**Kick-off: mounting frame for our server water block**

Our water block has no way of fitting the LGA4677 socket. Data-centre technicians need a mounting frame that stays on the block and goes on or off in a cramped server with nothing to drop. We expect to sell 1,500 a year. Aim for €25 a unit and no more than €25,000 of tooling in all.

**Block.** Its body, 74.6 × 52.6 mm with 6 mm corner radii, comes up through the frame. Its 84 × 68 mm flange lies under it. The flange has M3 threads on 45 × 61 mm. The ISO 7045 pan-head screws come with the block and may not stand proud.

**Socket plate.** Heights are from the flange's top face.
- Four sprung M4 × 0.7 studs on 102.5 × 58 mm, tips 10.5 mm up at rest. They draw up to a fixed stop.
- Four catches on 117.5 × 43.4 mm, 3 mm wide, undersides 5 mm down. They are there to stop the block rocking while it is tightened.

These sizes are scaled from a catalogue drawing; check them against the socket drawing.

**Needs**
- Carry 1,333 N in total, with a factor of 1.5 on yield. That is the older LGA3647 socket's load; ours may be higher.
- Tighten with a T30 driver to 0.9 N m.
- Hold 50 N at each catch. Whatever engages a catch must move 4.5 mm sideways to free it, work by finger with at most 15 N, stay put in both positions, and survive a careless 30 N push at either end.
- No loose parts in service. A worn thread must be replaceable without scrapping the frame.
- Shed no metal chips over the socket.
- Stay within 135 × 90 mm in plan, and within 25 mm above the flange when running, 32 mm while being fitted.
- Weigh under 100 g, to spare the socket in transit.
- Work in 60 °C air; plastics to UL 94 V-0.
- Show the pin 1 corner.

## Design

**What the frame has to carry**

The studs bring their own springs and a fixed stop, so the frame needs no springs. It takes four downward pulls of 1,333 / 4 = 333 N and passes them to the block's flange. The studs sit 51.25 mm from the middle and the flange ends at 42 mm, so each corner has a lever of 9.25 mm and a moment of 333 × 9.25 = 3,080 N mm.

Tightening is a second case. At a low-friction torque factor of 0.25, 0.9 N m on M4 pulls 0.9 / (0.25 × 0.004) = 900 N. The threads must stand that, and the frame should not yield if it ever gets that far.

**A plate with sunken corners**

I choose a closed rectangular frame round the block, 118 × 78 mm and 6.5 mm thick. The window is 75.2 × 53.2 mm, which leaves 0.3 mm a side. The rails are 12.4 mm wide and the ends 21.4 mm.

Stud height settles the corners. A nut needs a short plain bore to square itself on the stud, and I allow 2.5 mm. On a 6.5 mm plate that leaves 10.5 − 6.5 − 2.5 = 1.5 mm of thread. So I sink a pocket at each corner to a 4 mm floor and get 4 mm of engagement, before the springs' stroke adds more.

Why not 4 mm all over? The M3 heads need seats 2.5 mm deep, and beside each seat only 6.2 mm of rail keeps its full height. If the flange bears only at its outer edge, the rail takes the corner's whole moment: 3,080 / (6.2 × 4² / 6) = 186 MPa, and 500 at 900 N a nut. Aluminium 6061-T6 yields at about 275 MPa. At 6.5 mm the same sums give 71 and 190 MPa. The pocket floor, cut by two countersinks, is 11.2 mm wide at its worst line with a 5.8 mm lever: 333 × 5.8 / (11.2 × 4² / 6) = 65 MPa.

Steel loses on mass: even a 4 mm plate of this outline weighs about 150 g. Glass-filled nylon would creep under some 70 MPa held for years at 60 °C. The aluminium frame has about 28 cm³, or 76 g.

A die-casting tool would take most of the tooling budget and the seats would still need machining. I mill the frame from flat bar, tumble it and anodise it black. Everything is cut from the top in one set-up; the second faces the underside and countersinks it. That asks for inside corners a cutter can make: 3.3 mm radii in the pockets, 1.1 mm in the notches. A 3 mm chamfer marks pin 1.

**Nuts that cannot fall out or jack the frame**

A turned steel nut needs its six-lobe recess broached, and its thread wants grease and can shed chips. A moulded nut gets the recess free, which suits the price, and a plastic thread sheds no metal. I choose PPSU: tough, unfilled and V-0. Under 900 N the 4 mm of engaged thread sees 900 / (π × 4 × 4 × 0.75) = 24 MPa in shear, against a strength near 60. The steady 333 N gives 9 MPa. The thread is tapped after moulding, 7 mm long.

Each nut has a 10.6 mm flange under four lugs of a plastic retainer, which overlap it by 0.4 mm a side. The lugs leave 5 mm of float. A stud lifts the loose nut 6.5 − 2.5 = 4 mm, so a nut being undone leaves its thread with 1 mm to spare, more than one 0.7 mm pitch. With less float it would push up on the lugs and jack the retainer off. The price is a nut that rattles and leans when loose; a tall collar segment keeps it upright enough to find its stud. A cone over the lugs opens to 10.7 mm, so a spare can be pressed in from above.

**Holding the catches**

I first consider a moulded hook on a hinge pin. At 50 N and a 3.2 mm offset it carries 160 N mm. At 20 MPa, sensible for warm nylon, that needs a section of about 4 × 3.5 mm. It would have to swing through a notch that already comes within 2 mm of the stud's lead-in, and it still needs a pin and a detent spring.

One bent wire does all of it. I use 1.5 mm stainless spring steel 301. A foot goes under the catch, a leg runs up through the notch to a pivot on the pocket floor, and a loop about 15 mm wide straddles the nut, with its finger bar 23 mm from the pivot. At 50 N the wire works hardest where it leaves the pocket floor, 4.6 mm inboard of the pull: 50 × 4.6 / 0.331 = 695 MPa, or about 920 with the curvature of the bend that starts there, against roughly 1,350 at yield. When locked, the foot hangs plumb under the pivot, so the catch's pull has no moment to open it.

The loop swings 30 degrees, which moves the foot 10.85 × sin 30° = 5.4 mm. Unlocked, the finger bar stands over the nut's axis, so a driver cannot go in until the latch is locked.

To hold both positions, the loop's outer leg clicks over a dome on the retainer, springing 0.7 mm sideways. The loop's outer corner is bent 3 degrees further than it sits, so the legs pinch the retainer and the wire needs no return spring.

More pinch would cost too much finger force. At 4.5 degrees I estimate 5 N to open, but high friction and a wire bent a degree too far could take 18 N to work, over the limit. The dome is 16 mm from the bent corner, so such a wire springs 1.5 + 0.7 = 2.2 mm at the dome's top. At 3 degrees it springs 1.1 + 0.7 = 1.8 mm, which brings the force down to 18 × 1.8 / 2.2 = 14.7 N. A wire bent a degree too little keeps 2 degrees of pinch and still takes about 5 × 2 / 4.5 = 2.2 N to open, some 200 times its own weight.

A finger pushing past the unlocked stop is the awkward case. The leg meets the notch's end 6 mm from the pivot and is pushed back there with 23 / 6 = 3.8 times the finger's force. With the finger's own push, and allowing for the angles, the pivot is driven backward with about 4 times what the finger gives. At 30 N, a 0.95 mm nylon lip along the 9 mm groove would see 120 × 0.85 / 1.35 = 75 MPa, too much once nylon has taken up moisture. I put a 3.05 × 0.95 × 1.4 mm aluminium rib there instead, in a gap in the lip. A 2 mm cutter passes through the 2.5 mm behind it.

**Corner sets**

The catches are mirrored about both centre lines, so diagonal corners share a hand and neighbours are opposite: two retainers and two wires of each hand per frame. Dimples tell the retainers apart.

The retainers are moulded in flame-retardant PA6, with drafted faces, walls near 1.3 mm and one slide for the dome and the slot that guides the wire's tip. Twelve small screws would cost parts and time, so three 2.4 mm posts on each retainer are heat staked flush into 4.6 mm countersinks. They are moulded 1.3 mm too long, which fills the heads. A 50 N pull on the foot prises the retainer with about 25 N; on one post alone that is 25 / 4.5 = 5.6 MPa. The wires come off a CNC bender, with centre-line radii of 2.25 mm or more, then are stress relieved and tumbled. Nothing is bought in; the M3 screws belong to the block.

For assembly, each wire's tip goes into its slot and its pivot springs over the lip into the groove. The four retainers lie upside down in a nest and a nut drops into each. The frame is lowered over the posts, and all twelve are staked. The pocket floors now shut in nuts and wires.

**Check against the brief**

- **Load:** met by hand calculation, 71 MPa in the rails, a factor of 3.9. If the flange bears under the rails only, I estimate 165 MPa, still a factor of 1.7; to be tested. At 900 N on every nut, 71 MPa becomes about 190, below yield, but only if the flange bears all round. Under the rails only, 165 becomes about 445, so the rails must be deepened before release unless full bearing is proved. The current socket's load is still to be confirmed.
- **T30 and 0.9 N m:** thread met at 24 MPa; the drive is to be tested.
- **Catches:** 50 N met, a factor of about 1.5 on yield; the foot moves 5.4 mm against 4.5, met. The wire starts to bend for good between 70 and 100 N, so the nuts must be tightened in turns.
- **Finger force:** to be tested. I expect about 4 N to open and 8 N to lock. High friction and a wire bent a degree too far could reach 14.7 N, too near the 15 N limit for an estimate to settle; if the test goes over, the dome must be lowered. Staying put is also to be tested.
- **30 N push:** missed at the unlocked stop. 30 × 23 / 0.331 is about 2,100 MPa, and the wire bends for good from about 20 N. A thicker wire would stiffen the detent, so before release the retainers must instead get stops that catch both legs of the loop within 14 mm of the finger bar, before the notch does: 30 × 14 / 0.331 is about 1,270 MPa, only 6% below a rough figure for yield, so to be tested. Still open is whether the nylon and its posts take that thrust, and whether the wire, which goes in from that side, can spring past the stops. The locked stop isn't shown to hold: its inner ledge catches the leg 16.5 mm from the finger bar, and a push on that side alone could give 30 × 16.5 / 0.331, about 1,500 MPa. That ledge must come within 14 mm too, then be tested. The model doesn't yet have the new stops.
- **Size:** met. 119.5 × 79.4 mm in plan, within 135 × 90; about 20 mm above the flange locked and 27 mm unlocked, within 25 and 32. The locked loops overhang the frame's long sides by 0.7 mm each.
- **Mass:** met, 87 g against 100.
- **No loose parts, pin 1 mark, flush screw heads:** met by 10.6 mm nut flanges under a 9.8 mm opening, the 3 mm chamfer, and 2.4 mm heads in 2.5 mm seats.
- **Replaceable thread:** not yet met. I estimate 135 N to press a spare nut into dry nylon, to be tested. Getting the worn one out is unsolved: its flange catches under the lugs, so a tool to spread them must be worked out.
- **Chips:** no metal nut thread to shed them; to be tested over repeated fittings.
- **60 °C and V-0:** materials chosen for both; the nylon's V-0 listing must cover its thinnest wall, about 0.3 mm between the wire tip's slot and the nut's bore, or that wall must be thickened, and thread creep is to be tested.
- **Cost:** not costed; quotes must be held against €25 a unit and €25,000 of tooling. The milled frame, moulded nuts, staking and one-piece latches serve it.
- **Fit:** stud pitch, stud height and catches await the socket drawing.

design.py (build123d, millimetres) builds the pieces and their assembly, and ends with product, the parts list, where each made piece names the folder of its shop programs. Its other words: bodies: what moves as one, the first standing still; joins: how the copies of a body hold; joints: a tree, each at 0 in the pose drawn; holds_by: the pair that keeps a setting, or hand, or load; flexible: thin and springy; stops: copies that meet at the end of a range; order: each copy with the way it comes from, and how far; show: about six seconds of the product at work; stands: false if it is held, hung or bolted down; mounted: what a wall, door or bench holds; set: formed after fitting; bends: pressed aside as the other moves; part_of: the larger machine; carries: the load of its use; yearly: how many are made in a year; spec: the ratings, loads, sizes and flows of such a product; turn: leaves its place by turning; tools: tool points with their payload.

FILE: design.py
"""Water block mounting frame for an LGA4677 server socket, with captive nuts and anti-tilt wires."""
from collections import namedtuple
from math import cos, radians, sin, sqrt, tan

from build123d import *


# Frame: z = 0 is the flat underside, which bears on the water block's flange
LENGTH, WIDTH, THICK = 118, 78, 6.5
WINDOW_L, WINDOW_W, WINDOW_R = 75.2, 53.2, 5.5
BLOCK_PITCH = (45, 61)  # four M3 screws into the water block
SCREW_HOLE_D, SEAT_D, SEAT_DEPTH = 3.5, 6.2, 2.5  # for ISO 7045 pan heads
FLOOR = 4  # metal under the nuts
POCKET_X, POCKET_Y, RIM, POCKET_R = 41.4, 17.4, 1.2, 3.3
CORNER_X, NOTCH_X, NOTCH_R = 57.6, 54.3, 1.1
PIN_1_CHAMFER, EDGE_BREAK = 3, 0.2
NUT_X, NUT_Y = 51.25, 29  # over the LGA4677 bolster plate's studs; a scaled pitch, to be checked against the socket drawing
STUD_H = 6.5  # a stud at rest stands this far over the pocket floor
STUD_HOLE_D, STUD_FUNNEL_D = 5, 7
POST_HOLE_D = 2.6

# Nut: z = 0 is the face that bears on the pocket floor
NUT_H, BARREL_D, BARREL_DRAFT, NUT_EDGE = 13, 8.8, 1.5, 0.3
FLANGE_D, FLANGE_H = 10.6, 2.8
THREAD_D, THREAD_PITCH = 4, 0.7  # M4, right through
PILOT_D, PILOT_L, LEAD_IN = 4.1, 2.5, 0.4  # a plain bore squares the nut on its stud before the thread starts
DRIVE_A, DRIVE_B = 5.6, 4.05  # ISO 10664 T30 socket, over the points and between the lobes
DRIVE_DEPTH, DRIVE_DRAFT = 3.5, 0.5
LOBE_R, TIP_R, MOUTH_R = 1.2, 0.4, 0.5

# Corner set, right hand: origin on the nut's axis at the pocket floor, +x toward the frame's end, +y toward its side
DRAFT, BLEND = 0.5, 0.3
BORE_R, COLLAR_R, COLLAR_H = 5.6, 6.9, 9.2
BASE_IN, BASE_OUT, BASE_NEAR, BASE_FAR, BASE_H, BASE_R, BASE_CUT = -7.7, 5.7, 1.3, 7.9, 3, 1, 2
BLOCK_IN, BLOCK_OUT, BLOCK_FACE, BLOCK_EDGE_H, BEVEL_FROM = -6.3, 4.8, -9.1, 7, -6.9
FINGER_FROM, ARC, RAMP_FROM = 120, (41, 101), 60  # collar segments, in degrees
SILL_R, SILL_H = 6.3, 1.2  # closes the collar at its open side
LUGS, LUG_TIP_R, LUG_H = [(125, 145), (160, 177), (305, 325), (340, 357)], 4.9, 1.4
LUG_LEAD_W, LUG_LEAD_H = 0.45, 0.9  # lead-in for a spare nut, which is pressed in from above
CHEEK = [(BLOCK_OUT, -5.6), (5.7, -4), (6.4, 0)]
PIP_Y, PIP_Z, PIP_R = -3.6, 8.3, 2.8
LEDGE_X, LEDGE_NEAR = 7.6, -1.5
HEEL_X, HEEL_H, HEEL_Y = -6.65, 4, (-4.8, -2.6)  # takes the detent's thrust, and has a ledge for the inner leg
RECESS = [(-0.8, -10), (-0.8, -6.6), (-2.8, -6.6), (-5, -5.4), (-5.4, -5.8), (-5.4, -10)]
RECESS_FLOOR = 3
SIGHT_X, SIGHT_L, SIGHT_W = (1.5, -2), 2.2, 1.2  # windows over the wire's tip and pivot
HAND_DOTS, DOT_D, DOT_DEPTH = [(3, 6.9), (4.6, 6.8)], 1, 1.5  # two on the right hand, one on the left
MARKS, MARK_D, MARK_DEPTH = [(3.3, -5.9, COLLAR_H), (-5, -4.2, COLLAR_H), (-4.3, -7.8, RECESS_FLOOR)], 1.3, 0.2
DISH_AT, DISH_D, DISH_DEPTH = (-5.8, 6.1), 2.3, 1.2
POSTS, POST_D, HEAD_D = [DISH_AT, (2.2, 6.5), (-5.2, -4.5)], 2.4, 4.6  # heat staked flush into countersinks
GROOVE_W, BEARING_X = 1.7, (-5.6, 3.4)  # the pivot's groove
MOUTH_W, MOUTH_H = 2.3, 2.7  # room for the pivot's bends
SLOT_X, SLOT_W = 0.2, 1.8  # guides the wire's tip
RIB_X, RIB_H = 0, 1.4  # a rib of the frame under the block backs the pivot when the wire is pushed against its unlocked stop
RIB_PLAY, RIB_DRAFT = 0.3, 3  # its gap in the groove's lip

# Wire, right hand, locked: corners of its centre line, each with its bend radius
WIRE_D, BEND_R = 1.5, 2.25
SWING = 30  # from locked to unlocked
PIVOT_Y, PIVOT_Z = -7.3, GROOVE_W / 2
TIP_Y, TIP_Z = -6.8, 3.4
FOOT_Z = -10  # plumb under the pivot, so that the catch's pull cannot turn the wire
WIRE = [
    ((2, TIP_Y, TIP_Z), 0),  # tip
    ((6.7, TIP_Y, TIP_Z), BEND_R),  # outer leg, which presses on the pip
    ((8, 10.4, 15.8), 5.8),  # finger bar
    ((-6.8, 9.4, 15.2), BEND_R),  # inner leg
    ((-7.1, 4.5, 10.8), 10),  # its slight set
    ((-7.5, PIVOT_Y, PIVOT_Z), BEND_R),  # pivot
    ((5.4, PIVOT_Y, PIVOT_Z), BEND_R),  # leg through the notch
    ((4.3, PIVOT_Y, FOOT_Z), BEND_R),  # foot, which swings under the bolster plate's catch
    ((8.5, PIVOT_Y, FOOT_Z), 0),
]
PINCH_BEND, PINCH = 2, 3  # this corner is bent so many degrees further than it sits, so that the legs pinch pip and heel

# Worked out
OUTER_LEG, INNER_LEG = (Axis(WIRE[a][0], Vector(WIRE[b][0]) - WIRE[a][0]) for a, b in ((1, 2), (5, 4)))
NOTCH_END = NUT_Y + PIVOT_Y + (FLOOR + PIVOT_Z) * tan(radians(SWING)) + WIRE_D / 2 / cos(radians(SWING))  # stops the unlocked wire
LIP_Y = PIVOT_Y - GROOVE_W / 2
RIB = (NUT_X + RIB_X, NOTCH_X, NUT_Y + BLOCK_FACE, NUT_Y + LIP_Y)  # its limits in the frame
LUG_Z = COLLAR_H - LUG_H
NUT_FLOAT = LUG_Z - FLANGE_H
NUT_LIFT = STUD_H - PILOT_L  # a stud lifts its loose nut this far, more than a pitch short of the lugs
HEAD_H = (HEAD_D - POST_D) / 2
STAND = WIRE_D / 2 - FOOT_Z - FLOOR  # the wires' feet reach this far below the frame
CORNERS = [(1, 1), (-1, 1), (-1, -1), (1, -1)]


def polar(radius, angle):
    return Vector(radius * cos(radians(angle)), radius * sin(radians(angle)))


def span(x0, x1, y0, y1):
    """Corners of a rectangle between these limits."""
    return [(x0, y0), (x1, y0), (x1, y1), (x0, y1)]


def wedge(start, end):
    """Corners of a wedge about the nut's axis that reaches past the collar."""
    return [(0, 0), *(polar(2 * COLLAR_R, a) for a in (start, (start + end) / 2, end))]


def four(x, y):
    """A place and its mirror images in the other corners."""
    return [(sx * x, sy * y) for sx, sy in CORNERS]


def along(leg):
    """The plane through a leg of the loop that is parallel to the pivot; its y runs up the leg."""
    return Plane(leg.position, x_dir=(1, 0, 0), z_dir=Vector(1, 0, 0).cross(leg.direction))


def make_frame():
    with BuildPart() as frame:
        with BuildSketch():
            Rectangle(2 * CORNER_X, WIDTH)
            Rectangle(LENGTH, 2 * POCKET_Y)
            RectangleRounded(WINDOW_L, WINDOW_W, WINDOW_R, mode=Mode.SUBTRACT)
            with Locations((CORNER_X, -WIDTH / 2)):
                RegularPolygon(PIN_1_CHAMFER, 4, mode=Mode.SUBTRACT)
            with GridLocations(LENGTH, POCKET_Y + NOTCH_END, 2, 2):  # notches for the wires' legs
                RectangleRounded(LENGTH - 2 * NOTCH_X, NOTCH_END - POCKET_Y, NOTCH_R, mode=Mode.SUBTRACT)
        extrude(amount=THICK)

        with BuildSketch(Plane.XY.offset(FLOOR)):  # corner pockets, open toward the ends
            with GridLocations(LENGTH, POCKET_Y + WIDTH / 2 - RIM, 2, 2):
                RectangleRounded(LENGTH - 2 * POCKET_X, WIDTH / 2 - RIM - POCKET_Y, POCKET_R)
        extrude(amount=THICK, mode=Mode.SUBTRACT)

        x0, x1, y0, y1 = RIB
        with BuildSketch(Plane.XY.offset(FLOOR)):  # ribs behind the wires' pivots
            with GridLocations(x0 + x1, y0 + y1, 2, 2):
                Rectangle(x1 - x0, y1 - y0)
        extrude(amount=RIB_H)

        with Locations((0, 0, THICK)), GridLocations(*BLOCK_PITCH, 2, 2):
            CounterBoreHole(SCREW_HOLE_D / 2, SEAT_D / 2, SEAT_DEPTH)
        chamfer(frame.faces().sort_by(Axis.Z)[-1].edges(), EDGE_BREAK)

        with Locations(Plane.XY.reverse()):  # from the underside
            with Locations(four(NUT_X, NUT_Y)):
                CounterSinkHole(STUD_HOLE_D / 2, STUD_FUNNEL_D / 2, FLOOR, 90)
            with Locations([at for x, y in POSTS for at in four(NUT_X + x, NUT_Y + y)]):
                CounterSinkHole(POST_HOLE_D / 2, HEAD_D / 2, FLOOR, 90)
    return frame.part


def make_nut():
    with BuildPart() as nut:
        with BuildSketch(Plane.XZ) as profile:
            top_r = BARREL_D / 2 - (NUT_H - FLANGE_H) * tan(radians(BARREL_DRAFT))
            Polygon((0, 0), (FLANGE_D / 2, 0), (FLANGE_D / 2, FLANGE_H), (BARREL_D / 2, FLANGE_H), (top_r, NUT_H), (0, NUT_H), align=None)
            fillet([v for v in profile.vertices() if v.X > 0 and (v.X, v.Y) != (FLANGE_D / 2, FLANGE_H)], NUT_EDGE)
        revolve(axis=Axis.Z)

        with BuildSketch(Plane.XY.offset(NUT_H - DRIVE_DEPTH)) as drive:
            Circle(DRIVE_A / 2)
            with PolarLocations(DRIVE_B / 2 + LOBE_R, 6):
                Circle(LOBE_R, mode=Mode.SUBTRACT)
            fillet(drive.vertices(), TIP_R)
        extrude(amount=DRIVE_DEPTH, taper=-DRIVE_DRAFT, mode=Mode.SUBTRACT)
        fillet(nut.faces().sort_by(Axis.Z)[-1].inner_wires()[0].edges(), MOUTH_R)

        Hole(THREAD_D / 2)
        with Locations(Plane.XY.reverse()):
            CounterSinkHole(PILOT_D / 2, PILOT_D / 2 + LEAD_IN, PILOT_L, 90)
    return nut.part


def bore():
    """The room in which the nut's flange floats, up to the lugs."""
    with BuildPart() as room:
        with BuildSketch():
            Circle(BORE_R)
        extrude(amount=LUG_Z, taper=DRAFT)
    return room.part


def pivot_groove():
    """Open underneath, where the pocket floor closes it; both mouths clear the wire's bends, and the lip has a gap for the frame's rib."""
    with BuildPart() as groove:
        for x, width, height in ((BEARING_X, GROOVE_W, GROOVE_W), ((BEARING_X[1], BLOCK_OUT), MOUTH_W, GROOVE_W),
                                 ((HEEL_X, BEARING_X[0]), MOUTH_W, MOUTH_H)):
            with BuildSketch():
                Polygon(span(*x, LIP_Y, LIP_Y + width), align=None)
            extrude(amount=height)
        with BuildSketch():
            Polygon(span(RIB_X - RIB_PLAY, BEARING_X[1], BLOCK_FACE - RIB_PLAY, PIVOT_Y), align=None)
        extrude(amount=GROOVE_W, taper=RIB_DRAFT)
    return groove.part


def tip_slot():
    """Open toward the block's face and its outer side."""
    with BuildPart() as slot:
        with BuildSketch(Plane.YZ.offset(SLOT_X)):
            SlotCenterPoint((BLOCK_FACE, TIP_Z), (TIP_Y, TIP_Z), SLOT_W)
        extrude(amount=CHEEK[1][0] - SLOT_X)
    return slot.part


def pip():
    """The locked leg lies against the dome's lower flank, the unlocked leg against its upper flank."""
    at = along(OUTER_LEG).to_local_coords(Vector(0, PIP_Y, PIP_Z))
    leg_x = OUTER_LEG.position.X + at.Y * OUTER_LEG.direction.X
    with BuildPart() as dome:
        with Locations((leg_x - sqrt((PIP_R + WIRE_D / 2) ** 2 - at.Z ** 2), PIP_Y, PIP_Z)):
            Sphere(PIP_R, rotation=(0, 0, 180))
        split(bisect_by=Plane.XY.offset(COLLAR_H), keep=Keep.BOTTOM)
        split(bisect_by=Plane.XZ.offset(-CHEEK[0][1]), keep=Keep.BOTTOM)
    return dome.part


def retainer(right):
    """A retainer without its posts."""
    with BuildPart() as body:
        with BuildSketch() as base:
            Polygon((0, 0), polar(BASE_OUT / cos(radians(ARC[0])), ARC[0]), (BASE_OUT, BASE_FAR),
                    (BASE_IN, BASE_FAR), (BASE_IN, BASE_NEAR), (0, BASE_NEAR), align=None)
            fillet(base.vertices().group_by(Axis.Y)[-1].sort_by(Axis.X)[0], BASE_R)
            outer_corner = base.vertices().group_by(Axis.Y)[-1].sort_by(Axis.X)[-1]
            fillet(outer_corner, BASE_R) if right else chamfer(outer_corner, BASE_CUT)
        extrude(amount=BASE_H)
        with BuildSketch():  # sill
            Circle(SILL_R)
            Polygon(span(-BORE_R, COLLAR_R, LEDGE_NEAR / 2, COLLAR_R), align=None, mode=Mode.INTERSECT)
        extrude(amount=SILL_H)

        with BuildSketch():  # free segment of the collar, which keeps the loose nut upright and ramps down toward the open side
            Circle(COLLAR_R)
            Polygon(wedge(*ARC), align=None, mode=Mode.INTERSECT)
        arc = extrude(amount=COLLAR_H, taper=DRAFT, mode=Mode.PRIVATE)
        ramp = Plane((0, 0, COLLAR_H), x_dir=polar(1, RAMP_FROM), z_dir=polar(1, RAMP_FROM - 90) + (0, 0, 1))
        add(arc.split(ramp, Keep.BOTTOM))

        with BuildSketch() as block:  # block, cheek and the collar's finger
            Circle(COLLAR_R)
            Polygon(wedge(FINGER_FROM, 180), align=None, mode=Mode.INTERSECT)
            Polygon(span(BLOCK_IN, 0, 0, COLLAR_R), align=None, mode=Mode.INTERSECT)
            Polygon((BLOCK_IN, 0), (BLOCK_IN, BLOCK_FACE), (BLOCK_OUT, BLOCK_FACE), *CHEEK, align=None)
            fillet([v for v in block.vertices() if v.Y < CHEEK[1][1] - BLEND], BLEND)
        extrude(amount=COLLAR_H, taper=DRAFT)
        with BuildSketch(Plane.YZ):  # bevel along the block
            Polygon((BEVEL_FROM, COLLAR_H), (BLOCK_FACE, COLLAR_H), (BLOCK_FACE, BLOCK_EDGE_H), align=None)
        extrude(amount=COLLAR_R, both=True, mode=Mode.SUBTRACT)

        with BuildSketch():  # heel
            Polygon(span(HEEL_X, BEARING_X[0], PIVOT_Y, HEEL_Y[1]), align=None)
        extrude(amount=HEEL_H, taper=DRAFT)
        for leg, plan in ((OUTER_LEG, span(BLOCK_OUT, LEDGE_X, LEDGE_NEAR, 0)), (INNER_LEG, span(BASE_IN, BEARING_X[0], *HEEL_Y))):
            with BuildSketch():  # ledges, on whose sloping tops the locked loop lies
                Polygon(plan, align=None)
            ledge = extrude(amount=COLLAR_H, taper=DRAFT, mode=Mode.PRIVATE)
            add(ledge.split(along(leg).offset(-WIRE_D / 2), Keep.BOTTOM))
        add(pip())

        add(bore(), mode=Mode.SUBTRACT)
        with BuildSketch(Plane.XY.offset(LUG_Z)) as mouth:  # the bore's mouth, less the four lugs
            Circle(BORE_R - LUG_Z * tan(radians(DRAFT)))
            for lug in LUGS:
                Polygon(wedge(*lug), align=None, mode=Mode.SUBTRACT)
            Circle(LUG_TIP_R)
            fillet([v for v in mouth.vertices() if abs(Vector(v.X, v.Y).length - LUG_TIP_R) < 0.01], BLEND)
        extrude(amount=LUG_H, mode=Mode.SUBTRACT)
        with Locations((0, 0, COLLAR_H - LUG_LEAD_H / 2)):
            Cone(LUG_TIP_R, LUG_TIP_R + LUG_LEAD_W, LUG_LEAD_H, mode=Mode.SUBTRACT)

        with BuildSketch(Plane.XY.offset(RECESS_FLOOR)) as recess:
            Polygon(RECESS, align=None)
            fillet(recess.vertices(), BLEND)
        extrude(amount=COLLAR_H, taper=-DRAFT, mode=Mode.SUBTRACT)
        for x, z in zip(SIGHT_X, (TIP_Z, PIVOT_Z)):
            with BuildSketch(Plane((x, PIVOT_Y, z))):
                RectangleRounded(SIGHT_L, SIGHT_W, BLEND)
            extrude(amount=COLLAR_H, taper=-DRAFT, mode=Mode.SUBTRACT)
        add([pivot_groove(), tip_slot()], mode=Mode.SUBTRACT)

        with Locations((*DISH_AT, BASE_H)):
            Hole(DISH_D / 2, DISH_DEPTH)
        with Locations([(*at, BASE_H) for at in HAND_DOTS[: 2 if right else 1]]):
            Hole(DOT_D / 2, DOT_DEPTH)
        with Locations(MARKS):
            Hole(MARK_D / 2, MARK_DEPTH)
    return body.part


def staked(right):
    """A retainer with its posts, as they are after staking."""
    with BuildPart() as whole:
        add(retainer(right))
        with Locations([(*at, -FLOOR / 2) for at in POSTS]):
            Cylinder(POST_D / 2, FLOOR)
        with Locations([(*at, HEAD_H / 2 - FLOOR) for at in POSTS]):
            Cone(HEAD_D / 2, POST_D / 2, HEAD_H)
    return whole.part


def make_retainer_right():
    return staked(True)


def make_retainer_left():
    return staked(False).mirror(Plane.YZ)


def make_wire_right():
    with BuildPart() as wire:
        with BuildLine() as path:
            FilletPolyline([at for at, _ in WIRE], radius=[r for _, r in WIRE[1:-1]])
        with BuildSketch(Plane(WIRE[0][0], z_dir=(1, 0, 0))):
            Circle(WIRE_D / 2)
        sweep(path=path.wire())
    return wire.part


def make_wire_left():
    return make_wire_right().mirror(Plane.YZ)


def seat(sx, sy):
    """Where a corner set stands."""
    return Location((sx * NUT_X, sy * NUT_Y, STAND + FLOOR), (0, 0, 90 - 90 * sy))


if __name__ == "__main__":
    nut = make_nut()
    retainer_right, retainer_left = make_retainer_right(), make_retainer_left()
    wire_right, wire_left = make_wire_right(), make_wire_left()
    assembly = Compound(children=[
        Location((0, 0, STAND)) * make_frame(),  # Frame-1
        *[seat(*corner) * retainer_right for corner in CORNERS[0::2]],  # Retainer right
        *[seat(*corner) * retainer_left for corner in CORNERS[1::2]],  # Retainer left
        *[seat(*corner) * wire_right for corner in CORNERS[0::2]],  # Wire right
        *[seat(*corner) * wire_left for corner in CORNERS[1::2]],  # Wire left
        *[seat(*corner) * nut for corner in CORNERS],  # Nut
    ])

SEAT_Z = STAND + FLOOR
Corner = namedtuple("Corner", "n retainer wire nut seat pivot inward")
SETS = [Corner(n, f"Retainer {hand}", f"Wire {hand}", f"Nut-{n}", [sx * NUT_X, sy * NUT_Y, SEAT_Z],
               {"at": [sx * NUT_X, sy * (NUT_Y + PIVOT_Y), SEAT_Z + PIVOT_Z], "axis": [sy, 0, 0]}, -sy)
        for n, (sx, sy), hand in zip((1, 2, 3, 4), CORNERS, ("right-1", "left-1", "right-2", "left-2"))]

product = {
    "name": "Water block mounting frame for an LGA4677 socket",
    "yearly": 1500,
    "part_of": "server processor water cooler",
    "stands": False,
    "mounted": ["Frame-1"],
    "pieces": {
        "Frame": {"folder": "frame", "material": "aluminium 6061-T6", "finish": "#26272b anodised"},
        "Retainer right": {"folder": "retainer_right", "material": "PA6 V0", "finish": "black plastic", "set": True},
        "Retainer left": {"folder": "retainer_left", "material": "PA6 V0", "finish": "black plastic", "set": True},
        "Wire right": {"folder": "wire_right", "material": "stainless spring steel 301", "finish": "stainless steel", "flexible": True},
        "Wire left": {"folder": "wire_left", "material": "stainless spring steel 301", "finish": "stainless steel", "flexible": True},
        "Nut": {"folder": "nut", "material": "PPSU", "finish": "#d8b48c plastic"},
    },
    "bodies": {"frame": ["Frame-1"], **{f"wire {c.n}": [c.wire] for c in SETS}, **{f"nut {c.n}": [c.nut] for c in SETS}},
    "joins": [[c.retainer, "Frame-1", "stake"] for c in SETS],
    "joints": [joint for c in SETS for joint in (
        {"name": f"latch {c.n}", "type": "hinge", "on": "frame", "moves": f"wire {c.n}", **c.pivot,
         "range": [0, SWING], "holds_by": [c.wire, c.retainer]},
        {"name": f"nut {c.n}", "type": "turn-slide", "on": "frame", "moves": f"nut {c.n}", "at": c.seat, "axis": [0, 0, 1],
         "range": [0, NUT_FLOAT]})],
    "stops": [stop for c in SETS for stop in (
        {"joint": f"latch {c.n}", "at": 0, "between": [c.wire, c.retainer]},
        {"joint": f"latch {c.n}", "at": SWING, "between": [c.wire, "Frame-1"]},
        {"joint": f"nut {c.n}.slide", "at": 0, "between": [c.nut, "Frame-1"]},
        {"joint": f"nut {c.n}.slide", "at": NUT_FLOAT, "between": [c.nut, c.retainer]})],
    "bends": [[c.wire, c.retainer] for c in SETS],
    # Built upside down in a nest, so that the nuts lie on their lugs until the posts are staked
    "order": [{"put": ["Frame-1"]}] + [step for c in SETS for step in (
        {"group": f"corner {c.n}", "steps": [
            {"put": [c.retainer]},
            # The tip goes into its slot, and the pivot springs over the groove's lip
            {"put": [c.wire], "turn": {**c.pivot, "angle": SWING}, "path": [[0, 0, -GROOVE_W], [0, 20 * c.inward, 0]]},
            {"put": [c.nut], "from": [0, 0, -1], "travel": 22}]},
        {"put": [f"@corner {c.n}"], "from": [0, 0, 1], "travel": 15})],

    # Unlock; the studs lift the nuts; lock; tighten diagonally
    "show": [
        {"move": {f"latch {c.n}": SWING for c in SETS}, "seconds": 1},
        {"move": {f"nut {c.n}.slide": NUT_LIFT for c in SETS}, "seconds": 0.6},
        {"move": {f"latch {c.n}": 0 for c in SETS}, "seconds": 1},
        *[{"move": {f"nut {n}.slide": 0, f"nut {n}.turn": -360 * NUT_LIFT / THREAD_PITCH}, "seconds": 1} for n in (1, 3, 2, 4)],
    ],
    # The static load of the older LGA3647 socket, which is a lower bound for this one
    "carries": [{"on": [c.nut for c in SETS], "newtons": 1333}],
    "spec": {
        "size": [120, 78, 27],
        "grams": 87,
        "mates": [["Nut-1", "M4"]],
        "loads": [*({"joint": f"nut {c.n}.turn", "newton_metres": 0.9} for c in SETS),
                  # A catch holds a corner down against the hoses' pull and the first turns of the opposite nut
                  {"on": SETS[0].wire, "newtons": 50, "way": [0, 0, -1], "at": [NUT_X + WIRE[-1][0][0] - 1, NUT_Y + PIVOT_Y, WIRE_D]}],
        # All four latches are opened to free it
        "swap": {"pull": [0, 0, 1], "grip": "Frame-1", "release": "latch 1", "tools": True, "undo": [c.nut for c in SETS]},
    },
}
